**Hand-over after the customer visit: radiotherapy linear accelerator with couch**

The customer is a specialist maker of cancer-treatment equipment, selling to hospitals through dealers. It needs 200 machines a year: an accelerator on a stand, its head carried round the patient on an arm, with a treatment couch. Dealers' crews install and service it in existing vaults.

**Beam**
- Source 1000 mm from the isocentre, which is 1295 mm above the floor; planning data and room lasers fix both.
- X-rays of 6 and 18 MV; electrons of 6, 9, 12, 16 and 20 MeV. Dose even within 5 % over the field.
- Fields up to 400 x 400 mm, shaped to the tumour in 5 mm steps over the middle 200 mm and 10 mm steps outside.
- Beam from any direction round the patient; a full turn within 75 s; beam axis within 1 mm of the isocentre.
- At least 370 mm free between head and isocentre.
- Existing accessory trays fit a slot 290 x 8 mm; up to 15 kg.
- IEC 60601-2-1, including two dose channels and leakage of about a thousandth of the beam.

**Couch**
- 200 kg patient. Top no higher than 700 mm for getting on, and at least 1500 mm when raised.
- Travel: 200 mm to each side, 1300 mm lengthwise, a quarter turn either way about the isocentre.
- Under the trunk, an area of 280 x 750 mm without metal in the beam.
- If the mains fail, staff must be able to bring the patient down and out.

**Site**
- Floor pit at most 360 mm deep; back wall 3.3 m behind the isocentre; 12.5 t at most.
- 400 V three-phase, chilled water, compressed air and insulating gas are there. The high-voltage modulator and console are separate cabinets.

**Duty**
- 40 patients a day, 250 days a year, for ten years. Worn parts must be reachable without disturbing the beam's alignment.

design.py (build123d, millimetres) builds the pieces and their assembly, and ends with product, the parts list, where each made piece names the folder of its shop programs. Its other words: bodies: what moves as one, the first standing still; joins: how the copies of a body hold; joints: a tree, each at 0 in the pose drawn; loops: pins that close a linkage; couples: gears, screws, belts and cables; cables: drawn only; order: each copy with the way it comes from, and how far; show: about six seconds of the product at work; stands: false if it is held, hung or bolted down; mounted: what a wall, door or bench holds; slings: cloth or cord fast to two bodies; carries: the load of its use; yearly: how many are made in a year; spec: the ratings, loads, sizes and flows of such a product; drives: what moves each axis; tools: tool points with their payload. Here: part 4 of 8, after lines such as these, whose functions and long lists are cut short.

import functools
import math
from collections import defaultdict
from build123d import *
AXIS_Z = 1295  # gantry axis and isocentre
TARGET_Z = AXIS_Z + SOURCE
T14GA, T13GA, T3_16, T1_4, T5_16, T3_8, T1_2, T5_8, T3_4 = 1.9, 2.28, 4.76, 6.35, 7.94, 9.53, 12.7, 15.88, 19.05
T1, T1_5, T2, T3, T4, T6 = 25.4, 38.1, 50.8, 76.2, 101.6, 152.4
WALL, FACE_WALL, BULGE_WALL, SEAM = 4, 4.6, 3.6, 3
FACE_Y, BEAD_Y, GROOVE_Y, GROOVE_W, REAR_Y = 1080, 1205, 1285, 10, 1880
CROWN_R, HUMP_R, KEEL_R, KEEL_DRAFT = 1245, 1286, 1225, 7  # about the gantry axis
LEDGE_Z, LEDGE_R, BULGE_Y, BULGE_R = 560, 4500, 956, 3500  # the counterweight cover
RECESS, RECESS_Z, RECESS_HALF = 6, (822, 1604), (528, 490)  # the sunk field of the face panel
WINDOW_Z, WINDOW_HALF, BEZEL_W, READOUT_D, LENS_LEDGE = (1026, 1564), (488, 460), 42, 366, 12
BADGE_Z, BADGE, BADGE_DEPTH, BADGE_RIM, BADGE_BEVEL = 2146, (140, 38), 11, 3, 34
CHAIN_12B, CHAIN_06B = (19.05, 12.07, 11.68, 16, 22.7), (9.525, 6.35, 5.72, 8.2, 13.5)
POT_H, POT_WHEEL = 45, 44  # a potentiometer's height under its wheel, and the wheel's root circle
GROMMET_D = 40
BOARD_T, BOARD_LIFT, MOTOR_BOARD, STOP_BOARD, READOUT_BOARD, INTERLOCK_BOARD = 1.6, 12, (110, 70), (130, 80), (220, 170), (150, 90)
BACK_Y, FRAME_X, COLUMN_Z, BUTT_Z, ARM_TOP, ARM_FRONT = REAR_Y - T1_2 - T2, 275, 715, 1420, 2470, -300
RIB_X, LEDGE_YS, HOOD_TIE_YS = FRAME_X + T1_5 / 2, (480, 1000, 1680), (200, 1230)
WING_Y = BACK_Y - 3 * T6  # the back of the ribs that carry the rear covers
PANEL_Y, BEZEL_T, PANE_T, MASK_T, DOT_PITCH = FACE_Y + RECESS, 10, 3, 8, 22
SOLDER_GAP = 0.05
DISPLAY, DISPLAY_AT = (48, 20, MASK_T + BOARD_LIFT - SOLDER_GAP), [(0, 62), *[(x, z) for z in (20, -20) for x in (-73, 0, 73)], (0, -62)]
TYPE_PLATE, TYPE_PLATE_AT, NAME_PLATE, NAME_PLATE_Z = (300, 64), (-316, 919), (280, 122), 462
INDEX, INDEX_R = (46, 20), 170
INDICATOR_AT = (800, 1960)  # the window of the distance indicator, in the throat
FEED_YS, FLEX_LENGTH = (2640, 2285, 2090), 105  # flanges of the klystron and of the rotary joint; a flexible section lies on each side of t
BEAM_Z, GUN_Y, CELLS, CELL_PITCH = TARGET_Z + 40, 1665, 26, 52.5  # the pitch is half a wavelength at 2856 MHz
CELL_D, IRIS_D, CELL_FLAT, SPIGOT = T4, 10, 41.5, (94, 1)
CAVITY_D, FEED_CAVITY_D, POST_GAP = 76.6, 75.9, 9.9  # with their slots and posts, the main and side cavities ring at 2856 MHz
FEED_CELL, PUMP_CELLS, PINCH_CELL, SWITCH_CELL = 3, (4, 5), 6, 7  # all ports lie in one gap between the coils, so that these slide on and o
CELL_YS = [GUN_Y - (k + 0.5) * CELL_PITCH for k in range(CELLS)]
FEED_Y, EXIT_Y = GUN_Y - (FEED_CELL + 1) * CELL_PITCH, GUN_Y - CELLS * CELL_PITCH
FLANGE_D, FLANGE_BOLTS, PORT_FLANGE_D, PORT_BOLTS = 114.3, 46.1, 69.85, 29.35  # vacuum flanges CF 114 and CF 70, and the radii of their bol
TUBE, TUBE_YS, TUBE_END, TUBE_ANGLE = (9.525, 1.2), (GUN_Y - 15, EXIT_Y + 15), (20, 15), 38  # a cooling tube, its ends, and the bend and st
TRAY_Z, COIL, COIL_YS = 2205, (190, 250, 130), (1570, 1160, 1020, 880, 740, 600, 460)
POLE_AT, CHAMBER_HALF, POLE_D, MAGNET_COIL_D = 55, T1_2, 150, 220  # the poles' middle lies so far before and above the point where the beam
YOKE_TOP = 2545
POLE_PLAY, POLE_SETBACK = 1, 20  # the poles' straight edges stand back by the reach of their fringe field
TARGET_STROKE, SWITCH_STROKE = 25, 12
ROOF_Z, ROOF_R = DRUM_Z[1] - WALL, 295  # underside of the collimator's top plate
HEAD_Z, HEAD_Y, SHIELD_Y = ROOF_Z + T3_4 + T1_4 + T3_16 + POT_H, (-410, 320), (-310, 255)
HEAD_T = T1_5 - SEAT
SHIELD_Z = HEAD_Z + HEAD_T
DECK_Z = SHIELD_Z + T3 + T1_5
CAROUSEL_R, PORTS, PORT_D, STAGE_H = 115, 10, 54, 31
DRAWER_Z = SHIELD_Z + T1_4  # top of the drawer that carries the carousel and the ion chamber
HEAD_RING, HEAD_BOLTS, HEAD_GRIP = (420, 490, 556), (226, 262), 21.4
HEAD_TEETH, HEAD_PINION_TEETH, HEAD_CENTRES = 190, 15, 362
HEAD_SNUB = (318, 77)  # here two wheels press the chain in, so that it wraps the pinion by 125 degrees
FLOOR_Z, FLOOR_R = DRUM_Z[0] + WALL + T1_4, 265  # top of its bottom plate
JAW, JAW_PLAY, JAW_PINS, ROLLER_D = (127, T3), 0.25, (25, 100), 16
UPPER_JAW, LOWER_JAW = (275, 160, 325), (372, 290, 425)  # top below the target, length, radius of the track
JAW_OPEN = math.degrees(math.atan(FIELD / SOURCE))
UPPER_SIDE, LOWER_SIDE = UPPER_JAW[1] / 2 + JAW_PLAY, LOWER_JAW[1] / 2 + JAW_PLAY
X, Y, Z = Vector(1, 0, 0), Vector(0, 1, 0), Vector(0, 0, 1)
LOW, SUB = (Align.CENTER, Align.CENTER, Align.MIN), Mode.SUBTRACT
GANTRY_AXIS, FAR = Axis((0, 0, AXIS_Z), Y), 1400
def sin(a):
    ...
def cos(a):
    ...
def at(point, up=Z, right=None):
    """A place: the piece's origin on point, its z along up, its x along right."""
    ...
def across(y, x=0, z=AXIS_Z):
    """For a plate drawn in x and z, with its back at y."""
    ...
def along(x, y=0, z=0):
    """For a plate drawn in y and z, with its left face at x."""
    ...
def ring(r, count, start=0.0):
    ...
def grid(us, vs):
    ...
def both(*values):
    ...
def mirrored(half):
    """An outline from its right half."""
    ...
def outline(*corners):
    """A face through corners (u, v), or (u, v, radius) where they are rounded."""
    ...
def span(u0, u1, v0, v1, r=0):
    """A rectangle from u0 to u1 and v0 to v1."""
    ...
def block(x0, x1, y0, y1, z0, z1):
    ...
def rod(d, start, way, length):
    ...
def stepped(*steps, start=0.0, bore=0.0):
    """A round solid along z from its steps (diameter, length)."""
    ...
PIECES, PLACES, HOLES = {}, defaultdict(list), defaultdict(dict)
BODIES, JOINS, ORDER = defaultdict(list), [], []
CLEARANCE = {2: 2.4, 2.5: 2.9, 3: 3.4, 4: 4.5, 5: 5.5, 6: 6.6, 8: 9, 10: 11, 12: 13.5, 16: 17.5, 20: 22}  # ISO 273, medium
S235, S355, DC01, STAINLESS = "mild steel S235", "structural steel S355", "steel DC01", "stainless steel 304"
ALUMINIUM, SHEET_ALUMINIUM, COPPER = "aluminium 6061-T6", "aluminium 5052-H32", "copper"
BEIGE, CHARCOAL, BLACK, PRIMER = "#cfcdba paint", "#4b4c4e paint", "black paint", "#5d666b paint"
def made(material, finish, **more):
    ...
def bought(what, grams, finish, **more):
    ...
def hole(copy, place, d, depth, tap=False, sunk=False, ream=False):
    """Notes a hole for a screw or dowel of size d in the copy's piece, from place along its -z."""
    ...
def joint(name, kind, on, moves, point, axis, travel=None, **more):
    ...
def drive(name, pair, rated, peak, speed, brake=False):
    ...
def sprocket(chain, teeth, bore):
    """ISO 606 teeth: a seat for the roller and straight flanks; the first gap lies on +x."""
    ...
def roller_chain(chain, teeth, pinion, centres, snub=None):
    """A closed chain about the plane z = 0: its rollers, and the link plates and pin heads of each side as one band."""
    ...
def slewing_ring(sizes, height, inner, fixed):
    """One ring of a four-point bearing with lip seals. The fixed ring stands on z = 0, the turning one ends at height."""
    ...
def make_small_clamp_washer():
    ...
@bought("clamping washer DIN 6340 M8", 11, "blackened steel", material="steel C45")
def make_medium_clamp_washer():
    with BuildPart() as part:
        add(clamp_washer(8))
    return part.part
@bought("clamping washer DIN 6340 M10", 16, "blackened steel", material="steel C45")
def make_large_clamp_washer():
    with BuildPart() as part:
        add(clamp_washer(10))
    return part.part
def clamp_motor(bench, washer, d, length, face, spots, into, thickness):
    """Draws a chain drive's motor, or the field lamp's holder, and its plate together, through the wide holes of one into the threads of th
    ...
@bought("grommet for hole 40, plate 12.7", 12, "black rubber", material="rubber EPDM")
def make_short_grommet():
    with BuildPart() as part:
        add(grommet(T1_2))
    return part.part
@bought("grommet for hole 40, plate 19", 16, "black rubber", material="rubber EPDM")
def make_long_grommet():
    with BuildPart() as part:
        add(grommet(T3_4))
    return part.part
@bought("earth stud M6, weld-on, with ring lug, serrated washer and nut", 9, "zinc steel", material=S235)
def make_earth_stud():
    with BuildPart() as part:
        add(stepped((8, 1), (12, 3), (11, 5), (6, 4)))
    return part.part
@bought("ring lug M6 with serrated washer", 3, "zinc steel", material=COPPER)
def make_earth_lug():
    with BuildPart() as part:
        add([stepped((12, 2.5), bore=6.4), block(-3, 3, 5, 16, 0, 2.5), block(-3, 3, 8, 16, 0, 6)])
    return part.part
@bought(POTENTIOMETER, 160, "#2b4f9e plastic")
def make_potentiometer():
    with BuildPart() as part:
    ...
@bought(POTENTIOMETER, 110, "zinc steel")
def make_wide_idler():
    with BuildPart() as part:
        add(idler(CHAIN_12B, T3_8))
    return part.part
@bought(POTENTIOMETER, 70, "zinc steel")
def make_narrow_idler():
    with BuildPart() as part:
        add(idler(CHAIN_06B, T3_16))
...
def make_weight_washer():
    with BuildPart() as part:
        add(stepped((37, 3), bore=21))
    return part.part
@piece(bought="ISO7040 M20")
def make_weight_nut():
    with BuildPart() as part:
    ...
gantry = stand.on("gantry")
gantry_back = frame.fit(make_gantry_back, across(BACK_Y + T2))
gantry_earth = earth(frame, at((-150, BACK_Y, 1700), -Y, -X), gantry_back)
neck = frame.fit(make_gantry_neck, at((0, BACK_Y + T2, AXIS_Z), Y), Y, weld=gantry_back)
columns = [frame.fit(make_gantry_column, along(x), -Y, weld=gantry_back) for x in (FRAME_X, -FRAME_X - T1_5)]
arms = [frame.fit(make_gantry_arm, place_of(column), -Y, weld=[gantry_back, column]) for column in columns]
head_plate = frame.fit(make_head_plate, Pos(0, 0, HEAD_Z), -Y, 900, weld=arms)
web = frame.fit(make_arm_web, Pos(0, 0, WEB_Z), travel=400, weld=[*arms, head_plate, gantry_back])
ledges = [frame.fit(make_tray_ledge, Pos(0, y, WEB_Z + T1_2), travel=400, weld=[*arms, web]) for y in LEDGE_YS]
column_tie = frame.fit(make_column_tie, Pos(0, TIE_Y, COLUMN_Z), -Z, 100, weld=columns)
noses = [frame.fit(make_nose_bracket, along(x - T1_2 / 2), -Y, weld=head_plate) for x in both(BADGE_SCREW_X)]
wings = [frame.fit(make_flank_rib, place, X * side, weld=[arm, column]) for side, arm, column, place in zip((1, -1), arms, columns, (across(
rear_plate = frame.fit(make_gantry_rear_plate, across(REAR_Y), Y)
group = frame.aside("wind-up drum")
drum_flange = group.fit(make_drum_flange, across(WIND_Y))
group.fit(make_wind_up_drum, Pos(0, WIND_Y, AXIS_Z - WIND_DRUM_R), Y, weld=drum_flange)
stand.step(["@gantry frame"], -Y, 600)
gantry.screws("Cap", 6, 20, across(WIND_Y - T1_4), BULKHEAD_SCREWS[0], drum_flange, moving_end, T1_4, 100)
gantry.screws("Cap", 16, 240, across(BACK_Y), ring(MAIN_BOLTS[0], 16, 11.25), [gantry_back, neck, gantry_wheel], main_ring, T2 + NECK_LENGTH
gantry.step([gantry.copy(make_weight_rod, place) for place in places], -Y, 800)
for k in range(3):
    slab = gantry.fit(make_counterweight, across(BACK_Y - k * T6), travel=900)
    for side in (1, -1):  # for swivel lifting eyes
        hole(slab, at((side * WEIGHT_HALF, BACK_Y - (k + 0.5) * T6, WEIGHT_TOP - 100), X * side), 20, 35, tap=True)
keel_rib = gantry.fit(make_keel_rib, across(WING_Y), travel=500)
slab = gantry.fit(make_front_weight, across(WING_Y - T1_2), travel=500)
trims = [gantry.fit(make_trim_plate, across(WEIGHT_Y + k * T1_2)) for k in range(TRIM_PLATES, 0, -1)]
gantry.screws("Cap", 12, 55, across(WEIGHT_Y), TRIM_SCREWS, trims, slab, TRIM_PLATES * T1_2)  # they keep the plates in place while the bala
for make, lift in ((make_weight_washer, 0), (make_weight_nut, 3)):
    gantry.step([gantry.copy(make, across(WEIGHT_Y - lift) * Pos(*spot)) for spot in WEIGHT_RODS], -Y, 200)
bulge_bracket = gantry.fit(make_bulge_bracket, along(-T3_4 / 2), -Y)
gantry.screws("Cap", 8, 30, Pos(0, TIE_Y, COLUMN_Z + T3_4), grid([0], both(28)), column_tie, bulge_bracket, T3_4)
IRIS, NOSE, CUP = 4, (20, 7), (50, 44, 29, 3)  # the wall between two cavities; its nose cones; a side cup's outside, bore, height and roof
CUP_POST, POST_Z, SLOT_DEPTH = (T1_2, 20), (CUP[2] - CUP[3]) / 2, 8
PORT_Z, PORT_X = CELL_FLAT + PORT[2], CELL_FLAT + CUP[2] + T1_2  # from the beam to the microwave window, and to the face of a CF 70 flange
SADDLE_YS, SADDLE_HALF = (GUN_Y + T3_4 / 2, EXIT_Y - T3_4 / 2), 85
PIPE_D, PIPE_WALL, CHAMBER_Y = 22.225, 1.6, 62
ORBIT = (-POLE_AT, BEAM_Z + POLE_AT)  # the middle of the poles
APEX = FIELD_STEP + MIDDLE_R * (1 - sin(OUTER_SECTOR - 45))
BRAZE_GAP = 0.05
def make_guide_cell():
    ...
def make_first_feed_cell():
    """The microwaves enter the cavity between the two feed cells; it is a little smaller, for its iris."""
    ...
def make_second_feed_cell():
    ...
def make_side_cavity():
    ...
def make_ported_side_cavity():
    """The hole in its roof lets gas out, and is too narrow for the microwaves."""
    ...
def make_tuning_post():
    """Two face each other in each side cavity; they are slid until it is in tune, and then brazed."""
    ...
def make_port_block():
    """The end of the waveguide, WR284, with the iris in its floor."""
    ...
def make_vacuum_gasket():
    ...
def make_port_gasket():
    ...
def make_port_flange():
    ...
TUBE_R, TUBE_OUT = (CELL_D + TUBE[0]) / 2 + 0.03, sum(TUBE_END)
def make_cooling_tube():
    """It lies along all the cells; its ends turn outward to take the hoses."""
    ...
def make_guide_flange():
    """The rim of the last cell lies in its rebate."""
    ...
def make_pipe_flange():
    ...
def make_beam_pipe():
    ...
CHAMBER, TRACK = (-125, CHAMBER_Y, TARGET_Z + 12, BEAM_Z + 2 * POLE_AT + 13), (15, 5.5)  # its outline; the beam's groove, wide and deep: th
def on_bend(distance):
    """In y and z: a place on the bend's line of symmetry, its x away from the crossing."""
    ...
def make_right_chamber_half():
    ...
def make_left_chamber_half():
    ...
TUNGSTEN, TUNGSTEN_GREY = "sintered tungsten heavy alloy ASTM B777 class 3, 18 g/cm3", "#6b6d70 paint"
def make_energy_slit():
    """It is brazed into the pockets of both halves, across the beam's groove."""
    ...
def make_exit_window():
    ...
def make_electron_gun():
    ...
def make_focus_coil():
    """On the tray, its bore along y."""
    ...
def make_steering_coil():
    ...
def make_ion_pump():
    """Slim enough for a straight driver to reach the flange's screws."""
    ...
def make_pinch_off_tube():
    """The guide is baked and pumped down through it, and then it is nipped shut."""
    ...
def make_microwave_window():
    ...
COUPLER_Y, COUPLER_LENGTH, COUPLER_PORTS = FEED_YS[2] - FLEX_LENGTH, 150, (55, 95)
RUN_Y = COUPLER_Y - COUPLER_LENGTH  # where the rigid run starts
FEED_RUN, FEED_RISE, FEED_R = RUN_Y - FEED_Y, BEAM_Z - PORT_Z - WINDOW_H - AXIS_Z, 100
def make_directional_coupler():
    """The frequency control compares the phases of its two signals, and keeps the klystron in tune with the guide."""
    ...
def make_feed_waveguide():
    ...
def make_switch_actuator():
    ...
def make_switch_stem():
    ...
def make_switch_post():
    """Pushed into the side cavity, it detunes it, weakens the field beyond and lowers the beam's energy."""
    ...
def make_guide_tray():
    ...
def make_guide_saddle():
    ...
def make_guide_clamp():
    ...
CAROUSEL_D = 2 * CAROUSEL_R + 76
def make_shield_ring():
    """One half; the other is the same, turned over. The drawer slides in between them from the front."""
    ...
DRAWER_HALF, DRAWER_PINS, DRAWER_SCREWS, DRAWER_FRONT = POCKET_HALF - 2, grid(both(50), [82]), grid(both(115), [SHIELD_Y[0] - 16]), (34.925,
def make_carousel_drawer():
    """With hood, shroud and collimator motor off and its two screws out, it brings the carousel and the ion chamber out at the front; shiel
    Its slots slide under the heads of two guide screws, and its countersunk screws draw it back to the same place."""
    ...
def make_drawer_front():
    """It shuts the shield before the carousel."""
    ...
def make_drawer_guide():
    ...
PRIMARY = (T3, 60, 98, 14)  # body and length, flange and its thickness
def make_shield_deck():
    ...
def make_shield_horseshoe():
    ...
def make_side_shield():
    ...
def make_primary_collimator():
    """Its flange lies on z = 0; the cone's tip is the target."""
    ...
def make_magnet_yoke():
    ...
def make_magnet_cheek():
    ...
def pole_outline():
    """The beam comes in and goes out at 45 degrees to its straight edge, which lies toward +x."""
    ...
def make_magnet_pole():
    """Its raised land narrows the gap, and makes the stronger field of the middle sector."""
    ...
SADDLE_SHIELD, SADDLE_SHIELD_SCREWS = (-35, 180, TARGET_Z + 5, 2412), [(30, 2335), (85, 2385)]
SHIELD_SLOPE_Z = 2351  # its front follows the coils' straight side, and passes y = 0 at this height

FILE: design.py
CROWN_SHIELD = (-36, 44, CHAMBER[3] + 2, 2502)


@bought(f"target shield 101.6 x 215 x 112, slotted, {TUNGSTEN}", 28600, TUNGSTEN_GREY, material="tungsten")
def make_target_shield():
    """Between the magnet's cheeks it straddles the chamber and the beam pipe, and shuts the head upward and toward the stand. Drawn in y and z."""
    front, back, low, high = SADDLE_SHIELD
    with BuildPart() as part:
        extrude(outline((front, low), (back, low), (back, high - 22), (110, high), (high - SHIELD_SLOPE_Z, high), (front, SHIELD_SLOPE_Z + front)), T4 / 2, both=True)
        add(block(-FAR, CHAMBER[1] + 1, low, high, -CHAMBER_HALF - POLE_PLAY, CHAMBER_HALF + POLE_PLAY), mode=SUB)
        add([rod(PIPE_D + 2, (0, BEAM_Z, 0), X, back), block(0, back, low, BEAM_Z, -PIPE_D / 2 - 1, PIPE_D / 2 + 1)], mode=SUB)
    return part.part


@bought(f"crown shield 25.4 x 80 x 42, {TUNGSTEN}", 1500, TUNGSTEN_GREY, material="tungsten")
def make_crown_shield():
    """It hangs in the yoke between the coils, over the groove that leads down to the target."""
    with BuildPart() as part:
        extrude(span(*CROWN_SHIELD), CHAMBER_HALF, both=True)
    return part.part


@bought("magnet coil 35 x 36, hollow copper conductor, potted", 6000, "#a3552b paint", material=COPPER)
def make_magnet_coil():
    with BuildPart() as part:
        with BuildSketch():
            offset(pole_outline(), (MAGNET_COIL_D - POLE_D) / 2)
            offset(pole_outline(), 0.5, mode=SUB)
        extrude(amount=36)
    return part.part


TARGET_CYLINDER, TARGET_BAR = "guided air cylinder 16 x 25, single-acting, extended by its spring, two end switches", (26, T3_8, 93)
TARGET_H, TARGET_WATER_Y, TARGET_CHANNEL = TARGET_Z - DECK_Z - TARGET_BAR[1], 26, (4.763, 6.5, 8.5, 3.5)  # the channel's width and depth, its radius round the button, and half the distance of its ends


@bought(TARGET_CYLINDER, 320, "aluminium")
def make_target_cylinder():
    """Along y; its rod ends at y = 0 under the target bar. Air draws the target back; without air it goes into the beam."""
    with BuildPart() as part:
        add([block(-22, 22, 50, 110, 0, 34), block(-36, 36, 50, 110, 0, 6)])
        add(block(-8.05, 8.05, 50, 105, TARGET_H - 12.05, TARGET_H + 0.05), mode=SUB)
    return part.part


@bought(TARGET_CYLINDER, 60, "steel")
def make_target_rod():
    with BuildPart() as part:
        add(block(-8, 8, 0, 78, TARGET_H - 12, TARGET_H))
    return part.part


def target_channel():
    """The middle line of the water's way: in at one side, round the button and out at the other."""
    r, x = TARGET_CHANNEL[2:]
    with BuildLine() as line:
        FilletPolyline((x, TARGET_WATER_Y + 1), (x, 17), (r, 8), (r, 0), radius=6)
        ThreePointArc((r, 0), (0, -r), (-r, 0))
        FilletPolyline((-r, 0), (-r, 8), (-x, 17), (-x, TARGET_WATER_Y + 1), radius=6)
    return line.wire()


def target_outline(length):
    half = TARGET_BAR[0] / 2
    with BuildSketch() as sketch:
        add(span(-half, half, -half, length - half, 3))
        Circle(4, mode=SUB)
    return sketch.sketch


@made(COPPER, "copper")
def make_target_bar():
    with BuildPart() as part:
        extrude(target_outline(TARGET_BAR[2]), TARGET_BAR[1])
        with BuildSketch():
            SlotArc(target_channel(), TARGET_CHANNEL[0])
        extrude(amount=TARGET_CHANNEL[1], mode=SUB)
    return part.part


@made(COPPER, "copper")
def make_target_lid():
    with BuildPart() as part:
        extrude(target_outline(48), T14GA)
    return part.part


@bought("tungsten target button 8 mm on a copper plug", 4, "#6b6d70 paint", material=COPPER)
def make_target_button():
    with BuildPart() as part:
        add(stepped((7.95, TARGET_BAR[1])))
    return part.part


@bought("swivel elbow M5 for hose 6, with sealing ring", 7, "brass", material="brass C360", threads=[{"male": True, "d": 5, "pitch": 0.8, "from": [0, 0, 0], "to": [0, 0, -5]}])
def make_target_elbow():
    with BuildPart() as part:
        add([stepped((5, 5), (9, 13), start=-5), rod(8, (0, 0, 7.5), X, 18)])
        add([rod(3, (0, 0, -5), Z, 14.5), rod(3.5, (0, 0, 7.5), X, 18)], mode=SUB)
    return part.part


STAGE = "rotary stage 90 mm with DC motor 24 V 10 W, worm gearbox 180:1, encoder, and air-driven locking pin with home switch"


@bought(STAGE, 1300, "black paint")
def make_carousel_stage():
    with BuildPart() as part:
        add([block(-45, 45, -42, 42, 0, STAGE_H - 7), block(-60, 60, -30, 30, 0, 6), rod(22, (30, -42, 12), -Y, 70)])
        add(rod(60.1, (0, 0, 4), Z, STAGE_H), mode=SUB)
    return part.part


@bought(STAGE, 400, "steel")
def make_carousel_stage_table():
    with BuildPart() as part:
        add(stepped((60, STAGE_H - 4.1), start=4.1))
    return part.part


# One track of magnets for each filter and one for the foils; the empty ports have none. They are read between two ports, on the side away from the beam
CODE_TRACKS, CODE_ANGLE, CODE_MAGNET = (52, 66, 80), 252, (4, 8)
CODE_SPOTS = [(r * cos(CODE_ANGLE + 360 * k / PORTS), r * sin(CODE_ANGLE + 360 * k / PORTS)) for k, r in enumerate([*CODE_TRACKS[:2], *CODE_TRACKS[2:] * 5])]


@made(ALUMINIUM, "aluminium")
def make_carousel():
    with BuildPart() as part:
        with BuildSketch():
            Circle(CAROUSEL_D / 2)
            with Locations(*ring(CAROUSEL_R, PORTS, 90)):
                Circle(PORT_D / 2, mode=SUB)
            with Locations(*CODE_SPOTS):
                Circle(CODE_MAGNET[0] / 2 + 0.05, mode=SUB)
        extrude(amount=T3_8)
    return part.part


@bought("rod magnet 4 x 8, samarium cobalt", 0.8, "steel")
def make_code_magnet():
    with BuildPart() as part:
        add(stepped(CODE_MAGNET))
    return part.part


@bought("reed switch block, three contacts 24 V 0.5 A at 14 pitch", 25, "black plastic", material="PA6")
def make_port_switch():
    with BuildPart() as part:
        add([block(-19, 19, -6, 6, 0, STAGE_H - 3), block(-2, 12, -17, 17, 0, 4)])
    return part.part


FILTER_D, FILTER_RIM = 68, 2
LOW_FILTER = [(25, FILTER_RIM), (14, 8), (2, 19), (0, 19)]
# On the axis the tungsten is 15 thicker than on the ray to the field's edge, which takes the middle of an 18 MV beam down by 3
FILTER_CORE, CORE_RIM = [(25, 0), (25, 0.5), (20.5, 3), (10, 10.8), (5, 15), (1.5, 17.5), (0, 18)], (54, 3)
HIGH_FILTER = [(CORE_RIM[0] / 2, FILTER_RIM), (CORE_RIM[0] / 2, CORE_RIM[1]), (FILTER_CORE[0][0] + BRAZE_GAP, CORE_RIM[1]), (FILTER_CORE[0][0] + BRAZE_GAP, FILTER_RIM), (0, FILTER_RIM)]


def beam_filter(profile):
    with BuildPart() as part:
        revolve(Plane.XZ * outline((0, 0), (FILTER_D / 2, 0), (FILTER_D / 2, FILTER_RIM), *profile), Axis.Z)
    return part.part


@made(COPPER, "copper")
def make_low_energy_filter():
    with BuildPart() as part:
        add(beam_filter(LOW_FILTER))
    return part.part


@made(STAINLESS, "stainless")
def make_high_energy_filter():
    """Its core is brazed inside the rim."""
    with BuildPart() as part:
        add(beam_filter(HIGH_FILTER))
    return part.part


@bought(f"flattening cone 50 x 18, {TUNGSTEN}", 215, TUNGSTEN_GREY, material="tungsten")
def make_filter_core():
    with BuildPart() as part:
        revolve(Plane.XZ * outline((0, 0), *FILTER_CORE), Axis.Z)
    return part.part


# For each electron energy in MeV: the tungsten foil that spreads the beam, and the thickness and diameters of the aluminium discs that flatten it, to 3 per cent over a field 300 across
FOILS = {6: (0.035, 0.08, (10, 7, 4)), 9: (0.05, 0.15, (10, 7, 4)), 12: (0.11, 0.15, (10, 7, 4)), 16: (0.17, 0.25, (10, 7, 4)), 20: (0.3, 0.2, (9, 6, 3))}
FOIL_TUBE, FOIL_ZS, FOIL_RING, FOIL_CARRIER = (42, 34), (-14, 20.5), (38, 1), 0.05


@made(ALUMINIUM, "aluminium")
def make_foil_holder():
    """It keeps the two scattering foils 33 apart, in a recess at each end."""
    low, high = FOIL_ZS
    with BuildPart() as part:
        add(stepped((FOIL_TUBE[0], -low), (FILTER_D, FILTER_RIM), (FOIL_TUBE[0], high - FILTER_RIM), start=low, bore=FOIL_TUBE[1]))
        add([rod(FOIL_RING[0] + 0.1, (0, 0, z), Z, FOIL_RING[1]) for z in (low, high - FOIL_RING[1])], mode=SUB)
    return part.part


def framed_foil(*steps):
    with BuildPart() as part:
        add([stepped(FOIL_RING, bore=FOIL_TUBE[1]), stepped(*steps)])
    return part.part


@functools.cache
def make_upper_foil(energy):
    with BuildPart() as part:
        add(framed_foil((FOIL_RING[0], FOILS[energy][0])))
    return part.part


@functools.cache
def make_lower_foil(energy):
    with BuildPart() as part:
        add(framed_foil((FOIL_RING[0], FOIL_CARRIER), *[(d, FOILS[energy][1]) for d in FOILS[energy][2]]))
    return part.part

for energy, (upper, lower, discs) in FOILS.items():
    PIECES[f"Upper foil {energy} MeV"] = {"bought": f"tungsten foil {upper} on a stainless ring 38 x 1", "grams": round(1.8 + 20 * upper, 1), "finish": "steel", "material": "tungsten"}
    PIECES[f"Lower foil {energy} MeV"] = {"bought": f"aluminium foil stack, discs {', '.join(map(str, discs))} x {lower}, on a carrier foil and a ring 38 x 1", "grams": 1, "finish": "aluminium", "material": ALUMINIUM}


@bought("dual sealed transmission ion chamber, 8 sectors, 500 V", 700, "#c79a3a paint")
def make_ion_chamber():
    with BuildPart() as part:
        add([stepped((126, 24)), block(-74, 74, -12, 12, 0, 6), rod(14, (0, 60, 12), Y, 22)])
        add([rod(100, (0, 0, z), Z, 4) for z in (0, 20)], mode=SUB)
    return part.part


GANTRY_BOX = (270, 190, 110)


@bought("gun driver 25 kV with triggered grid pulser, data link, enable and high-current inputs, mode contacts, and heater supply with thermal cut-out", 14000, "aluminium")
def make_gun_driver():
    with BuildPart() as part:
        add(cased(*GANTRY_BOX))
    return part.part


@bought("ion pump supply 3.3 kV, two channels, with data link", 6000, "zinc steel")
def make_pump_supply():
    with BuildPart() as part:
        add(cased(*GANTRY_BOX))
    return part.part


@bought("coil supply 40 V 60 A, four channels, with data link, air valve block and pressure switch", 12000, "zinc steel")
def make_coil_supply():
    with BuildPart() as part:
        add(cased(*GANTRY_BOX))
    return part.part


@bought("dosimetry preamplifier, two channels, each with a trip contact for dose, dose rate and symmetry, with 500 V bias", 3000, "aluminium")
def make_dose_amplifier():
    with BuildPart() as part:
        add(cased(*GANTRY_BOX))
    return part.part


@bought("leaf controller for 120 DC motors, 24 V 15 A, with encoder inputs", 7000, "#2b2d30 paint")
def make_leaf_controller():
    with BuildPart() as part:
        add(cased(*GANTRY_BOX))
    return part.part


@made("FR4", "green")
def make_interlock_board():
    """Its copper joins the switches of air, carousel, target and energy switch, and the gun driver's mode contacts, so that current passes only where they agree.
    Each dose channel then holds a relay of its own: one gives the modulator's permit, the other enables the gun. A third frees the gun's high current only with target and filter in the beam."""
    with BuildPart() as part:
        add(circuit_board(*INTERLOCK_BOARD))
    return part.part


MANIFOLD, OUTLETS = (36, 200), (-60, -20, 20, 60)  # for the guide, the focus coils, the magnet and the target


def manifold():
    """Along y, with its outlets up and its trunk at the -y end."""
    w, half = MANIFOLD[0], MANIFOLD[1] / 2
    with BuildPart() as part:
        add([block(-w / 2, w / 2, -half, half, 0, w), block(-w / 2 - 16, w / 2 + 16, -half + 20, half - 20, 0, 4), rod(20, (0, -half, w / 2), -Y, 20)])
        add([rod(16, (0, v, w), Z, 24) for v in OUTLETS])
    return part.part


@bought("water manifold, brass, four outlets with balancing valves", 1600, "brass")
def make_supply_manifold():
    with BuildPart() as part:
        add(manifold())
    return part.part


@bought("water manifold, brass, four inlets with flow switches 24 V in series", 1900, "brass")
def make_return_manifold():
    with BuildPart() as part:
        add([manifold(), block(-12, 12, MANIFOLD[1] / 2, MANIFOLD[1] / 2 + 24, 4, 32)])
    return part.part


HEAD_MOTOR = "DC motor 24 V 60 W with worm gearbox 240:1, self-locking, 20 N m, and encoder"
PINION_Z = HEAD_Z - POT_H - T3_16


@bought(HEAD_MOTOR, 3000, "#2f4f7f paint")
def make_head_gearmotor():
    """It stands on the head plate; its shaft points down."""
    with BuildPart() as part:
        add([block(-55, 55, -35, 35, 0, 12), block(-35, 35, -35, 35, 0, 70), stepped((58, 110), (44, 22), start=70), stepped((36, HEAD_T), start=-HEAD_T)])
        add(rod(16.05, (0, 0, -HEAD_T), Z, 70), mode=SUB)
    return part.part


@bought(HEAD_MOTOR, 180, "steel")
def make_head_gearmotor_shaft():
    with BuildPart() as part:
        add(stepped((34, 10), (16, SHIELD_Z - PINION_Z - T3_16 + 20), start=PINION_Z + T3_16 - SHIELD_Z))
    return part.part


gantry = stand.on("gantry")
on_arm = lambda side, y, z: at((side * (FRAME_X + T1_5), y, z), X * side, Y * side)  # on an arm's outer face, its y upward
boxes = {make: mount(gantry, make, GANTRY_BOX, on_arm(side, 1590, z), (arms if z > BUTT_Z else columns)[side < 0]) for make, side, z in (
    (make_gun_driver, 1, 1600), (make_coil_supply, 1, 1230), (make_pump_supply, 1, 880), (make_leaf_controller, -1, 1600), (make_dose_amplifier, -1, 1230))}
head_board = mount_board(gantry, make_motor_board, MOTOR_BOARD, on_arm(-1, 1590, 900), columns[1])
interlock_board = mount_board(gantry, make_interlock_board, INTERLOCK_BOARD, across(BACK_Y, 0, 1960), gantry_back)
manifolds = [across(BACK_Y, x, 2000) for x in both(200)]
for make, place in zip((make_supply_manifold, make_return_manifold), manifolds):
    gantry.screws("Cap", 5, 12, place * Pos(0, 0, 4), grid(both(MANIFOLD[0] / 2 + 9), both(40)), gantry.fit(make, place, [-Y * 300, -Y * 300 - Z * 100]), gantry_back, 4, 200)

for side, arm in zip((1, -1), arms):
    plate = gantry.fit(make_side_shield, along(FRAME_X + T1_5 if side > 0 else -FRAME_X - T1_5 - T3), X * side)
    gantry.screws("Cap", 12, 100, on_arm(side, 0, 2265) * Pos(0, 0, T3), [(side * y, v) for y, v in ((200, 70), (200, -70), (1000, 70), (1000, -70))], plate, arm, T3)
for spot in DRAWER_PINS:
    hole(head_plate, Pos(*spot, SHIELD_Z), 6, 12, tap=True)
gantry.step([gantry.copy(make_drawer_guide, Pos(*spot, SHIELD_Z)) for spot in DRAWER_PINS], Z, 100)
shields = [gantry.fit(make_shield_ring, place, Z, 500) for place in (Pos(0, 0, SHIELD_Z), at((0, 0, SHIELD_Z + T3), -Z, -X))]
deck = gantry.fit(make_shield_deck, Pos(0, 0, DECK_Z - T1_5), travel=500)
for side, shield in zip((1, -1), shields):
    gantry.screws("Cap", 16, 140, Pos(0, 0, DECK_Z), [(side * 200, 215)], [deck, shield], head_plate, T3 + T1_5)
    gantry.screws("Flat", 12, 140, Pos(0, 0, DECK_Z), [(side * 235, -110)], [deck, shield], head_plate, T3 + T1_5)
primary = gantry.fit(make_primary_collimator, Pos(0, 0, DECK_Z), travel=500)
gantry.screws("Flat", 4, 20, Pos(0, 0, DECK_Z + PRIMARY[3]), ring(44, 4, 45), primary, deck, PRIMARY[3])
place = Pos(0, 56, DECK_Z)
target_cylinder = gantry.unit(make_target_cylinder, make_target_rod, "target", place, travel=500)
gantry.screws("Cap", 4, 20, place * Pos(0, 80, 6), grid(both(29), both(20)), target_cylinder[0], deck, 6)
group = gantry.on("target").aside("target")
target_bar = group.fit(make_target_bar, Pos(0, 0, DECK_Z + TARGET_H))
group.fit(make_target_button, Pos(0, 0, DECK_Z + TARGET_H), braze=target_bar)
group.fit(make_target_lid, Pos(0, 0, DECK_Z + TARGET_H - T14GA), -Z, 50, braze=target_bar)
target_elbows = [at((side * TARGET_BAR[0] / 2, TARGET_WATER_Y, TARGET_Z - TARGET_BAR[1] / 2), X * side, Y) for side in (1, -1)]
for place in target_elbows:  # their holes open into the ends of the channel
    hole(target_bar, place, 5, 6.6, tap=True)
    group.fit(make_target_elbow, place, travel=40)
stand.step(["@target"], Z, 500)
gantry.on("target").screws("Flat", 4, 16, Pos(0, 0, TARGET_Z), grid([0], (62, 74)), target_bar, target_cylinder[1], TARGET_BAR[1])
joint("target", "slide", "gantry", "target", (0, 120, DECK_Z + TARGET_H), Y, (0, TARGET_STROKE))
drive("target", target_cylinder, 80, 100, 50)
steering = gantry.fit(make_steering_coil, Pos(0, 205, DECK_Z), travel=500)
gantry.screws("Cap", 5, 12, Pos(0, 205, DECK_Z + 6), grid(both(53), [0]), steering, deck, 6)

line = gantry.aside("beam line")
guide = line.aside("accelerating guide")
cell_at = [at((0, y, BEAM_Z), Y if k <= FEED_CELL else -Y, X * (-1) ** k) for k, y in enumerate(CELL_YS)]  # their flats are right and left in turn
flanges, cells, ports = [], [], {}
for end, ks in (("gun", range(CELLS // 2)), ("exit", range(CELLS // 2, CELLS))):  # each half is brazed in the furnace
    half = guide.aside(f"{end} half")
    flanges += [half.fit(make_guide_flange, at((0, GUN_Y, BEAM_Z), Y, -X))] if end == "gun" else []
    for k in ks:
        make = {FEED_CELL: make_first_feed_cell, FEED_CELL + 1: make_second_feed_cell}.get(k, make_guide_cell)
        cells.append(half.fit(make, cell_at[k], -Y, 80, braze=cells[-1] if k > ks[0] else flanges[: end == "gun"]))
    flanges += [half.fit(make_guide_flange, across(EXIT_Y, z=BEAM_Z), travel=80, braze=cells[-1])] if end == "exit" else []
    for k in ks:
        out, ported, group = Plane(cell_at[k]).x_dir, k in (PINCH_CELL, SWITCH_CELL, *PUMP_CELLS), half.aside(f"side cavity {k + 1}")
        seat = at(cell_at[k].position + out * CELL_FLAT, out)
        cup = group.fit(make_ported_side_cavity if ported else make_side_cavity, seat)
        for side in (1, -1):
            group.fit(make_tuning_post, seat * at((side * POST_GAP / 2, 0, POST_Z), X * side), travel=30, braze=cup)
        if ported:
            ports[k] = group.fit(make_port_flange, seat * Pos(0, 0, CUP[2]), travel=30, braze=cup), seat * Pos(0, 0, CUP[2] + T1_2)
        half.step([f"@side cavity {k + 1}"], out, 80)
        JOINS.append([cup, cells[k], "braze"])
    if FEED_CELL in ks:
        coupler = half.fit(make_port_block, at((0, FEED_Y, BEAM_Z - CELL_FLAT), -Z), travel=80, braze=cells[FEED_CELL : FEED_CELL + 2])
        window = half.fit(make_microwave_window, at((0, FEED_Y, BEAM_Z - PORT_Z), -Z), travel=80, braze=coupler)
    guide.step([f"@{end} half"], -Y, 100)
JOINS.append([cells[CELLS // 2 - 1], cells[CELLS // 2], "weld"])
tubes = [at(Vector(0, TUBE_YS[0], BEAM_Z) + out * TUBE_R, -Y, out) for out in both(Vector(cos(TUBE_ANGLE), 0, sin(TUBE_ANGLE)))]
for place in tubes:  # silver-brazed by torch, outside the vacuum
    guide.fit(make_cooling_tube, place, Plane(place).x_dir, 50, solder=cells[1:-1])
tube_ends = [[place * at((TUBE_OUT, 0, TUBE_YS[0] - y), X) for y in TUBE_YS] for place in tubes]
place = at((0, GUN_Y + T3_4, BEAM_Z), Y, -X)
for seat in (place, across(EXIT_Y - T3_4, z=BEAM_Z)):
    guide.fit(make_vacuum_gasket, seat, travel=50)
guide.screws("Cap", 8, 30, place * Pos(0, 0, 17), ring(FLANGE_BOLTS, 8, 22.5), guide.fit(make_electron_gun, place), flanges[0], 17)
for k, (flange, place) in ports.items():
    guide.fit(make_port_gasket, place, travel=50)
    if k == SWITCH_CELL:
        group, out, seat = guide.aside("energy switch"), Plane(place).z_dir, place * Pos(0, 0, 8)
        switch = group.unit(make_switch_actuator, make_switch_stem, "energy switch", place)
        hole(switch[1], seat * Rot(180, 0, 0), 5, 10, tap=True)
        group.on("energy switch").fit(make_switch_post, seat, -out, 50)
        guide.step(["@energy switch"], out, 300)
        joint("energy switch", "slide", "gantry", "energy switch", seat.position, -out, (0, SWITCH_STROKE))
        drive("energy switch", switch, 150, 180, 30)
    unit = switch[0] if k == SWITCH_CELL else guide.fit(make_pinch_off_tube if k == PINCH_CELL else make_ion_pump, place)
    guide.screws("Cap", 6, 25, place * Pos(0, 0, T1_2), ring(PORT_BOLTS, 6), unit, flange, T1_2, 200)
group = guide.aside("bend chamber")
halves = [group.fit(make_right_chamber_half, along(0), X, 50)]
slit = group.fit(make_energy_slit, along(0) * on_bend(APEX), -X, 50, braze=halves)
halves.append(group.fit(make_left_chamber_half, along(0), -X, 50, braze=[*halves, slit]))
group.fit(make_exit_window, Pos(0, 0, CHAMBER[2] - 2), -Z, 50, braze=halves)
pipe = group.fit(make_beam_pipe, at((0, CHAMBER_Y, BEAM_Z), Y), weld=halves)
pipe_flange = group.fit(make_pipe_flange, at((0, EXIT_Y - 2 * T3_4, BEAM_Z), Y, -X), Y, 50, braze=pipe)
guide.step(["@bend chamber"], -Y, 100)
guide.screws("Cap", 8, 30, across(EXIT_Y - 2 * T3_4, z=BEAM_Z), ring(FLANGE_BOLTS, 8, 22.5), pipe_flange, flanges[1], T3_4)

# The guide is now whole: it is baked, pumped down and pinched off. Only then do the coils go on, one over the gun and the others over the bend chamber
tray = line.fit(make_guide_tray, Pos(0, 0, TRAY_Z - T1_2))
line.step(["@accelerating guide"], Y, 2000)
over_chamber = Z * ((CHAMBER[2] + CHAMBER[3]) / 2 - BEAM_Z)
for y in COIL_YS:
    to_pipe = Y * ((CHAMBER_Y + EXIT_Y - 2 * T3_4) / 2 - y)
    coil = line.fit(make_focus_coil, Pos(0, y, TRAY_Z), Y if y > FEED_Y else [to_pipe, over_chamber, -Y * 400], 400)
    line.screws("Cap", 8, 25, Pos(0, y, TRAY_Z + 14), [(138, 30), (-138, -30)], coil, tray, 14)
for y, flange, way in zip(SADDLE_YS, flanges, (Y, -Y)):
    seat = line.fit(make_guide_saddle, across(y, z=BEAM_Z), way, 100)
    line.screws("Flat", 8, 30, at((0, y, TRAY_Z - T1_2), -Z), grid(both(60), [0]), tray, seat, T1_2)
    cap = line.fit(make_guide_clamp, across(y, z=BEAM_Z), Z, clamp=flange)
    line.screws("Cap", 8, 90, Pos(0, y, BEAM_Z + 70), grid(both(72), [0]), cap, seat, 70.5)
stand.step(["@beam line"], Z, 600)
for y, ledge in zip(LEDGE_YS, ledges):
    gantry.screws("Cap", 10, 40, Pos(0, y, TRAY_Z), grid(both(220), [0]), tray, ledge, T1_2)
flex = gantry.fit(make_flexible_waveguide, at((0, FEED_YS[2], AXIS_Z), -Y), -Y, 1400)
couple_flanges(gantry, at((0, FEED_YS[2], AXIS_Z), -Y), flex, rotor)
coupler_place = at((0, COUPLER_Y, AXIS_Z), -Y)
pick_up = gantry.fit(make_directional_coupler, coupler_place, -Y, 1400)
couple_flanges(gantry, coupler_place, pick_up, flex)
feed = gantry.fit(make_feed_waveguide, Pos(0, RUN_Y, AXIS_Z), [-Y * 3 - Z * 3, -Y * 3 - Z * 200, -Y * 1400 - Z * 200])
couple_flanges(gantry, at((0, RUN_Y, AXIS_Z), -Y), feed, pick_up, 1200)
couple_flanges(gantry, at((0, FEED_Y, AXIS_Z + FEED_RISE), -Z), feed, window, 300)

located = gantry.dowels(8, 35, Pos((T4 + T2) / 2, -45, DECK_Z), grid([0], both(125)), deck, 13)  # they bring the magnet back to its place after a change of target
group = gantry.aside("bend magnet")
yoke, cheeks = group.fit(make_magnet_yoke, along(-T4 / 2)), []
group.screws("Cap", 6, 55, Pos(0, 0, YOKE_TOP), grid([0], (-20, 28)), yoke, group.fit(make_crown_shield, along(0), X, 100), YOKE_TOP - CROWN_SHIELD[3])
for side in (1, -1):
    half, inner = group.aside(f"magnet side {side:+}"), lambda depth: at((side * (T4 / 2 + depth), *ORBIT), X * side, Y * side)
    cheek = half.fit(make_magnet_cheek, along(T4 / 2 if side > 0 else -T4 / 2 - T2))
    notched = Rot(0, 0, 45 * side - 90)
    pole = half.fit(make_magnet_pole, inner(CHAMBER_HALF + POLE_PLAY - T4 / 2) * notched, -X * side, 100)
    half.screws("Cap", 10, 70, inner(T2) * notched, grid([-20], both(45)), cheek, pole, T2)
    half.fit(make_magnet_coil, inner(-36) * notched, -X * side, 100, glue=cheek)
    cheeks.append(cheek)
    group.step([f"@magnet side {side:+}"], X * side, 100)
    group.screws("Cap", 12, 70, inner(T2), [(side * u, v) for u, v in ((-142, -90), (-125, 75), (132, 105))], cheek, yoke, T2)
    if side > 0:
        target_shield = group.fit(make_target_shield, along(0), -X, 200)
    group.screws("Cap", 10, 70, inner(T2), [(side * (y - ORBIT[0]), z - ORBIT[1]) for y, z in SADDLE_SHIELD_SCREWS], cheek, target_shield, T2)
located(cheeks[0])
stand.step(["@bend magnet"], Z, 500)
for side, cheek in zip((1, -1), cheeks):
    gantry.screws("Cap", 12, 55, Pos(side * (T4 + T2) / 2, 0, DECK_Z + 30), grid([0], (-243, 123)), cheek, deck, 30)
horseshoes = [gantry.fit(make_shield_horseshoe, Pos(0, 0, DECK_Z + k * T4), travel=500) for k in range(2)]
gantry.screws("Cap", 16, 240, Pos(0, 0, DECK_Z + 2 * T4), grid(both(195), (-190, 120)), horseshoes, deck, 2 * T4)

group = gantry.aside("carousel drawer")
drawer, middle = group.fit(make_carousel_drawer, Pos(0, 0, SHIELD_Z)), SHIELD_Y[0] + DRAWER_FRONT[0] / 2
bar = group.fit(make_drawer_front, along(0, middle, DRAWER_Z + DRAWER_FRONT[1] / 2), Z)
group.screws("Flat", 6, 25, at((0, middle, SHIELD_Z), -Z), grid(both(45, 125), [0]), drawer, bar, T1_4)
group.screws("Cap", 4, 12, Pos(0, 0, DRAWER_Z + 6), grid(both(68.5), [0]), group.fit(make_ion_chamber, Pos(0, 0, DRAWER_Z)), drawer, 6)
place, carousel = Pos(0, -CAROUSEL_R, DRAWER_Z), group.on("carousel")
stage = group.unit(make_carousel_stage, make_carousel_stage_table, "carousel", place)
group.screws("Cap", 5, 12, place * Pos(0, 0, 6), grid(both(53), both(20)), stage[0], drawer, 6)
port_switch = place * Rot(0, 0, CODE_ANGLE) * Pos(CODE_TRACKS[1], 0)
group.screws("Cap", 3, 8, port_switch * Pos(5, 0, 4), grid([0], both(12)), group.fit(make_port_switch, port_switch), drawer, 4, 60)
wheel = carousel.fit(make_carousel, place * Pos(0, 0, STAGE_H))
for spot in CODE_SPOTS:
    carousel.fit(make_code_magnet, place * Pos(*spot, STAGE_H), travel=30, glue=wheel)
place *= Pos(0, 0, STAGE_H + T3_8)
carousel.screws("Cap", 5, 20, place, ring(20, 3), wheel, stage[1], T3_8)
for k, energy in enumerate([None, None, *FOILS]):
    port, name = place * Rot(0, 0, 90 + 360 * k / PORTS) * Pos(CAROUSEL_R, 0), f"port {k + 1}"
    if energy:
        pair = carousel.aside(name)
        copy = pair.fit(make_foil_holder, port)
        pair.fit(f"Upper foil {energy} MeV", port * Pos(0, 0, FOIL_ZS[1] - FOIL_RING[1]), travel=30, glue=copy)
        pair.fit(f"Lower foil {energy} MeV", port * at((0, 0, FOIL_ZS[0] + FOIL_RING[1]), -Z), travel=30, glue=copy)
    elif k:
        pair = carousel.aside(name)
        copy = pair.fit(make_high_energy_filter, port)
        pair.fit(make_filter_core, port * Pos(0, 0, FILTER_RIM), travel=30, braze=copy)
    else:
        copy = carousel.fit(make_low_energy_filter, port)
    if k:
        carousel.step([f"@{name}"], Z, 100)
    carousel.screws("Cap", 3, 8, port * Pos(0, 0, FILTER_RIM), grid(both(30.5), [0]), copy, wheel, FILTER_RIM)
stand.step(["@carousel drawer"], -Y, 600)
gantry.screws("Flat", 8, 30, Pos(0, 0, DRAWER_Z), DRAWER_SCREWS, drawer, head_plate, T1_4)
joint("carousel", "hinge", "gantry", "carousel", (0, -CAROUSEL_R, DRAWER_Z), Z, (-180, 180))
drive("carousel", stage, 2, 4, 30)

head_motor = gantry.unit(make_head_gearmotor, make_head_gearmotor_shaft, "collimator pinion", Pos(0, -HEAD_CENTRES, SHIELD_Z))
clamp_motor(gantry, make_small_clamp_washer, 6, 55, at((0, -HEAD_CENTRES, HEAD_Z), -Z), HEAD_MOTOR_BOLTS, head_motor[0], HEAD_T)
joint("collimator pinion", "hinge", "gantry", "collimator pinion", (0, -HEAD_CENTRES, HEAD_Z), Z)

# ---------------------------------------------------------------- readout, and the covers in their places


def window_outline(grow, r):
    return outline(*trapezium([z - AXIS_Z for z in WINDOW_Z], WINDOW_HALF, r, grow))


@made("acetal (POM)", "black plastic")
def make_window_bezel():
    with BuildPart() as part:
        with BuildSketch():
            add(window_outline(0, 40))
            add(window_outline(-BEZEL_W, 14), mode=SUB)
        extrude(amount=BEZEL_T)
    return part.part


@made("acrylic", "#141c66 plastic")
def make_window_pane():
    """Its dots are holes, which grow toward both ends."""
    with BuildPart() as part:
        with BuildSketch():
            add(window_outline(-BEZEL_W - 0.4, 14))
            Circle(READOUT_D / 2 + 0.4, mode=SUB)
        extrude(amount=PANE_T)
        dots = [(x, v, 3 + 0.5 * k) for k in range(9) for x in both(229 + k * DOT_PITCH) for v in range(-9 * DOT_PITCH, 10 * DOT_PITCH, DOT_PITCH)]
        add([rod(d, (x, v, 0), Z, PANE_T) for x, v, d in dots], mode=SUB)
    return part.part


@made("acrylic", "#211a17 plastic")
def make_readout_mask():
    with BuildPart() as part:
        with BuildSketch():
            Circle(READOUT_D / 2)
            with Locations(*DISPLAY_AT):
                Rectangle(DISPLAY[0] + 0.6, DISPLAY[1] + 0.6, mode=SUB)
        extrude(amount=MASK_T)
    return part.part


@bought("LED display module, 4 digits, red, 5 V 40 mA, serial input", 14, "#d8461c plastic", material="PC")
def make_display():
    with BuildPart() as part:
        Box(*DISPLAY, align=LOW)
        Box(DISPLAY[0] - 4, DISPLAY[1] - 4, 2.5, align=LOW, mode=SUB)  # its rim stands off the solder joints
    return part.part


@made("FR4", "green")
def make_readout_board():
    with BuildPart() as part:
        add(circuit_board(*READOUT_BOARD))
    return part.part


def label(size, thickness):
    with BuildPart() as part:
        extrude(span(-size[0] / 2, size[0] / 2, -size[1] / 2, size[1] / 2, 4), thickness)
    return part.part


@made("acrylic", "#14162e plastic")
def make_type_plate():
    with BuildPart() as part:
        add(label(TYPE_PLATE, 2))
    return part.part


@made("acrylic", "#141416 plastic")
def make_head_badge():
    with BuildPart() as part:
        add(label(BADGE, 2))
    return part.part


@made("acrylic", "#e4e4ea plastic")
def make_readout_index():
    """The mark at the top of the readout, with its engraved tick."""
    with BuildPart() as part:
        add(label(INDEX, 2))
        with Locations((0, 0, 2)):
            Box(0.2, INDEX[1] - 2, 0.6, mode=SUB)
    return part.part


@bought("optical distance indicator 80 to 130 cm, lamp 24 V 20 W, on an adjustable bracket", 900, BLACK, material=ALUMINIUM)
def make_distance_indicator():
    """It throws a scale across the crosshair's shadow, by which the skin's distance from the target is read. Its origin is on the gantry's middle plane, under the web."""
    lens, lamp = (point - INDICATOR_FOOT for point in INDICATOR_ENDS)
    with BuildPart() as part:
        add([block(-100, -40, -35, 35, -6, 0), block(-46, -40, -20, 20, lamp.Z - 30, 0), block(-46, 0, -20, 20, lamp.Z - 30, lamp.Z - 10)])
        add(at(lens, lamp - lens, X) * stepped((24, 30), (38, (lamp - lens).length - 30)))
    return part.part


@bought("window glass 22 x 4, coated", 4, "clear", material="glass")
def make_indicator_window():
    with BuildPart() as part:
        add(stepped((CLEARANCE[20] - 0.1, WALL), start=-WALL))
    return part.part


indicator_window = on_throat(0, *INDICATOR_AT)
INDICATOR_ENDS = [indicator_window.position + (indicator_window.position - Z * AXIS_Z).normalized() * reach for reach in (18, 135)]
INDICATOR_FOOT = Vector(0, INDICATOR_ENDS[1].Y - 25, WEB_Z)

NAME_PLATE_R = BULGE_R + RECESS + 0.1
NAME_PLATE_ANGLE = math.degrees(math.atan(NAME_PLATE[0] / (NAME_PLATE_R + T14GA + 1)))


@made(SHEET_ALUMINIUM, "#141416 paint")
def make_name_plate():
    """Rolled to the bulge, from the origin along x and up toward z."""
    with BuildPart() as part:
        with BuildSketch(Plane.XZ):
            with Locations((0, NAME_PLATE_R + T14GA)):
                Circle(NAME_PLATE_R + T14GA)
                Circle(NAME_PLATE_R, mode=SUB)
            add(outline((0, -1), (NAME_PLATE[0], -1), (0, NAME_PLATE_R + T14GA)), mode=Mode.INTERSECT)
        extrude(amount=NAME_PLATE[1] / 2, both=True)
    return part.part


INSERT_D, INSERT_H = CLEARANCE[12] - 0.06, BULGE_CARRY - 0.05
LIMITER_FLANGE, LIMITER_PLAY = (18, 0.8), 0.25


@bought("bonding insert 13.4 x 3.75, countersunk for M5", 2, BEIGE, material=STAINLESS)
def make_cover_insert():
    """It lies flush, so that a name plate or badge can go over it."""
    with BuildPart() as part:
        add(stepped((INSERT_D, INSERT_H), start=-INSERT_H))
    return part.part


@bought("flanged compression limiter 13.4 x 4.4, flange 18, countersunk for M5", 4, BEIGE, material=STAINLESS)
def make_cover_bush():
    """It stands on the frame, so that the screw clamps metal; the cover is caught under its flange, and neither squeezed nor worn."""
    shank = CARRY + LIMITER_PLAY - 0.05
    with BuildPart() as part:
        add(stepped((INSERT_D, shank), LIMITER_FLANGE, start=-shank - LIMITER_FLANGE[1]))
    return part.part

def cover_screws(cover, places, into, carry=CARRY, flush=False):
    # Sunk, with heads in the cover's colour
    lift = BULGE_CARRY - carry if flush else LIMITER_PLAY + LIMITER_FLANGE[1]
    for place in places:
        hole(cover, place * Pos(0, 0, 1), 12, carry + 1)
        seat = place * Pos(0, 0, lift)
        bush = gantry.fit(make_cover_insert, seat, travel=20, glue=cover) if flush else gantry.fit(make_cover_bush, seat, travel=20)
        gantry.screws("Flat", 5, 14, seat, [(0, 0)], bush, into, carry + lift)


gantry, ribs = stand.on("gantry"), []
for make, y in ((make_hump_rib, HOOD_TIE_YS[0]), (make_crown_rib, HOOD_TIE_YS[1]), (make_crown_rib, WING_Y)):
    ribs.append(gantry.fit(make, across(y), Z))
    for side, arm in zip((1, -1), arms):
        gantry.screws("Cap", 6, 55, on_arm(side, y - T1_2 / 2, ARM_TOP), grid([0], (-14, -40)), arm, ribs[-1], T1_5)

for side, wing, makes in zip((1, -1), wings, ((make_upper_right_cover, make_lower_right_cover), (make_upper_left_cover, make_lower_left_cover))):
    for make, zs, carriers in zip(makes, ((1400, 2200), (1190, 450)), ((wing, wing), (wing, keel_rib))):
        cover = gantry.fit(make, ON_FLANK[side].location)
        for z, carrier in zip(zs, carriers):
            cover_screws(cover, [on_flank(side, WING_Y - T1_2 / 2, z)], carrier)
            cover_screws(cover, [on_flank(side, REAR_Y - T1_2 / 2, z)], rear_plate)
for level, make, r, carrier in ((1, make_crown_cover, CROWN_R, ribs[2]), (-1, make_keel_cover, KEEL_R, keel_rib)):
    cover, angles = gantry.fit(make, ON_CROWN[level].location, [Z * (20 * level), Z * (20 * level) - Y * 900]), [90 - 90 * level + a for a in both(10)]
    cover_screws(cover, [on_round(r, WING_Y - T1_2 / 2, a) for a in angles], carrier)
    cover_screws(cover, [on_round(r, REAR_Y - T1_2 / 2, a) for a in angles], rear_plate)

# The name plate and the badge hide screws, and come off again: their "glue" is reclosable tape
cover = gantry.fit(make_counterweight_cover, ON_FACE.location, travel=400)
for x, column in zip(both(RIB_X), columns):
    cover_screws(cover, [across(FACE_Y, x, 750)], column, BULGE_CARRY, flush=True)
cover_screws(cover, [across(BULGE_Y - RECESS, 0, NAME_PLATE_Z + v) for v in both(30)], bulge_bracket, BULGE_CARRY, flush=True)
gantry.fit(make_name_plate, Pos(0, BULGE_Y + BULGE_R, NAME_PLATE_Z) * Rot(0, 0, -NAME_PLATE_ANGLE / 2) * at((0, -NAME_PLATE_R - T14GA, 0), Y, X), -Y, 100, glue=cover)

indicator = gantry.fit(make_distance_indicator, Pos(INDICATOR_FOOT), -Z, 150)
gantry.screws("Cap", 6, 20, at(INDICATOR_FOOT - Z * 6, -Z), grid([-78], both(22)), indicator, web, 6)
throat = gantry.fit(make_throat_cover, IN_THROAT.location, [Vector(0, -300, -300)])
hole(throat, indicator_window * Pos(0, 0, 1), 20, WALL + 2)
gantry.fit(make_indicator_window, indicator_window, travel=20, glue=throat)
panel = gantry.fit(make_face_panel, ON_FACE.location, travel=400)
bezel = gantry.fit(make_window_bezel, across(PANEL_Y), travel=100)
for z, carriers in ((WINDOW_Z[0] + BEZEL_W / 2, columns), (WINDOW_Z[1] - BEZEL_W / 2, arms)):
    for x, carrier in zip(both(RIB_X), carriers):
        gantry.screws("Flat", 6, 25, across(PANEL_Y - BEZEL_T, x, z), [(0, 0)], [bezel, panel], carrier, BEZEL_T + FACE_CARRY)
gantry.fit(make_window_pane, across(PANEL_Y), travel=100, glue=panel)
gantry.fit(make_type_plate, across(PANEL_Y, *TYPE_PLATE_AT), travel=100, glue=panel)
group = gantry.aside("readout")
mask = group.fit(make_readout_mask, across(PANEL_Y))
group.fit(make_readout_index, across(PANEL_Y - MASK_T, z=AXIS_Z + INDEX_R), travel=20, glue=mask)
readout_board = mount_board(group, make_readout_board, READOUT_BOARD, at((0, PANEL_Y, AXIS_Z), Y, -X), mask)
displays = [group.copy(make_display, across(PANEL_Y + BOARD_LIFT - SOLDER_GAP) * Pos(*spot)) for spot in DISPLAY_AT]
group.step(displays, -Y, 50)
JOINS += [*[[display, "Readout board-1", "solder"] for display in displays], [mask, panel, "glue"]]
stand.step(["@readout"], -Y, 200)

for x, arm in zip(both(RIB_X), arms):
    cover_screws(throat, [on_throat(x, *spot) for spot in ((1060, 1690), (800, 1960), (490, 2060))], arm)
hood = gantry.fit(make_hood, ON_TOP.location, Z, 500)
for r, y, rib in zip((HUMP_R, CROWN_R), HOOD_TIE_YS, ribs):
    cover_screws(hood, [on_round(r, y - T1_2 / 2, a) for a in (both(2.5, 7) if r == HUMP_R else both(3.5, 10))], rib)

# ---------------------------------------------------------------- collimator

HEAD_BEARING, HEAD_LAYOUT = "four-point thin-section bearing 420 x 556, preloaded", (CHAIN_06B, HEAD_TEETH, HEAD_PINION_TEETH, HEAD_CENTRES, HEAD_SNUB)


HEAD_SPOTS = ring(HEAD_BOLTS[0], 12, 15)


@bought(HEAD_BEARING, 11000, "steel")
def make_head_inner_ring():
    with BuildPart() as part:
        add(slewing_ring(HEAD_RING, POT_H, inner=True, fixed=True))
        with Locations(*[(*spot, HEAD_GRIP) for spot in HEAD_SPOTS]):
            Cylinder(9, POT_H, align=LOW, mode=SUB)
    return part.part


@bought(HEAD_BEARING, 15000, "steel")
def make_head_outer_ring():
    with BuildPart() as part:
        add(slewing_ring(HEAD_RING, POT_H, inner=False, fixed=False))
    return part.part


@made(S355, "blackened steel")
def make_head_sprocket():
    with BuildPart() as part:
        extrude(sprocket(CHAIN_06B, HEAD_TEETH, HEAD_RING[1] + 4), T3_16)
    return part.part


@made("steel C45", "blackened steel")
def make_head_pinion():
    with BuildPart() as part:
        extrude(sprocket(CHAIN_06B, HEAD_PINION_TEETH, 8), T3_16)
    return part.part


@bought("roller chain 06B-1, 200 links with connecting link", 850, "blackened steel")
def make_head_chain():
    with BuildPart() as part:
        add(roller_chain(*HEAD_LAYOUT))
    return part.part


@made(ALUMINIUM, "aluminium")
def make_head_spacer():
    with BuildPart() as part:
        add(stepped((HEAD_RING[2], T1_4), bore=HEAD_RING[1] + 4))
    return part.part


ROOF_WAY = (156, 92)  # where the cables come through
ROOF_WAYS = (ROOF_WAY, (-ROOF_WAY[0], -ROOF_WAY[1]))
UPPER_TRACK_SCREWS = (76, 204)  # in lugs of the roof's opening where the jaws stay below it, and past its ends


@made(S235, PRIMER)
def make_collimator_roof():
    with BuildPart() as part:
        with BuildSketch():
            Circle(ROOF_R)
            RectangleRounded(2 * UPPER_SIDE + 3, 384, 3, mode=SUB)
            with Locations(*grid(both(UPPER_SIDE + T1_2 / 2), both(UPPER_TRACK_SCREWS[0]))):
                Circle(12)
            add(span(0, 104, -27, 27, 6), mode=SUB)  # for the field light
            add(span(LAMP_X - 27, LAMP_X + 17, -LAMP_SLOT, LAMP_SLOT, 6), mode=SUB)  # the lamp stands up through this
            with Locations(*ROOF_WAYS):
                Circle(GROMMET_D / 2, mode=SUB)
        extrude(amount=T3_4)
    return part.part


def jaw_block(jaw):
    with BuildPart() as part:
        Box(*JAW, jaw[1])
    return part.part


@bought(f"collimator jaw 127 x 76.2 x 160, ground, {TUNGSTEN}", 27900, TUNGSTEN_GREY, material="tungsten")
def make_upper_jaw():
    with BuildPart() as part:
        add(jaw_block(UPPER_JAW))
    return part.part


@bought(f"collimator jaw 127 x 76.2 x 290, ground, {TUNGSTEN}", 50500, TUNGSTEN_GREY, material="tungsten")
def make_lower_jaw():
    with BuildPart() as part:
        add(jaw_block(LOWER_JAW))
    return part.part


def pin_angle(jaw, u):
    return math.degrees(math.asin(u / jaw[2]))


def jaw_track(jaw):
    """The slot, round the target, in which the rollers of both jaws run."""
    reach = pin_angle(jaw, JAW_PINS[1]) + JAW_OPEN + 0.5
    with BuildSketch() as sketch:
        with BuildLine():
            arc = CenterArc((0, TARGET_Z), jaw[2], -90 - reach, 2 * reach)
        SlotArc(arc, ROLLER_D + 0.1)
    return sketch.sketch


@made("steel C45", "blackened steel")
def make_upper_jaw_track():
    with BuildPart() as part:
        with BuildSketch():
            add(span(*sorted(both(UPPER_TRACK_SCREWS[1] + 8)), 1940, ROOF_Z))
            add(jaw_track(UPPER_JAW), mode=SUB)
        extrude(amount=T1_2)
    return part.part


@made("steel C45", "blackened steel")
def make_lower_jaw_track():
    with BuildPart() as part:
        with BuildSketch():
            add(outline(*mirrored([(235, FLOOR_Z), (235, ROOF_Z), (135, ROOF_Z), (135, 1928, 10)])))
            add(jaw_track(LOWER_JAW), mode=SUB)
        extrude(amount=T1_2)
    return part.part


END_WALL_X, END_WALL_Z, END_WALL_WAY_Z = 217, 1862, 1978
LAMP_SLOT, LAMP_FOOT_Z, LAMP_SCREW_Y = 16, ROOF_Z - 12, 30


@made(S355, PRIMER)
def make_jaw_box_wall():
    """Two tie the ends of the lower tracks to each other and to the roof, so that they make a closed box, which is stiff with the gantry on its side."""
    with BuildPart() as part:
        with BuildSketch():
            add(span(-LOWER_SIDE, LOWER_SIDE, END_WALL_Z, ROOF_Z))
            add(span(-LAMP_SLOT, LAMP_SLOT, 1956, ROOF_Z + 20, 6), mode=SUB)  # the lamp comes out here
            with Locations(*grid((ROOF_WAY[1], WRAP_POSTS[0][1]), [END_WALL_WAY_Z])):
                Circle(23, mode=SUB)  # for the cables, and the cable wrap's screw
        extrude(amount=T5_8)
    return part.part


def track_roller(length):
    with BuildPart() as part:
        add(stepped((6, 10), (11, JAW_PLAY), (ROLLER_D, length - JAW_PLAY), start=-10))
        with BuildSketch(Plane.XY.offset(length)):
            RegularPolygon(2, 6, major_radius=False)
        extrude(amount=-3, mode=SUB)
    return part.part


ROLLER_THREAD = [{"male": True, "d": 6, "pitch": 1, "from": [0, 0, 0], "to": [0, 0, -10]}]


@bought("cam follower 16 x 12, M6 stud", 19, "steel", threads=ROLLER_THREAD)
def make_jaw_roller():
    with BuildPart() as part:
        add(track_roller(12))
    return part.part


@bought("double cam follower 16 x 19.5, M6 stud", 30, "steel", threads=ROLLER_THREAD)
def make_drive_roller():
    with BuildPart() as part:
        add(track_roller(19.5))
    return part.part
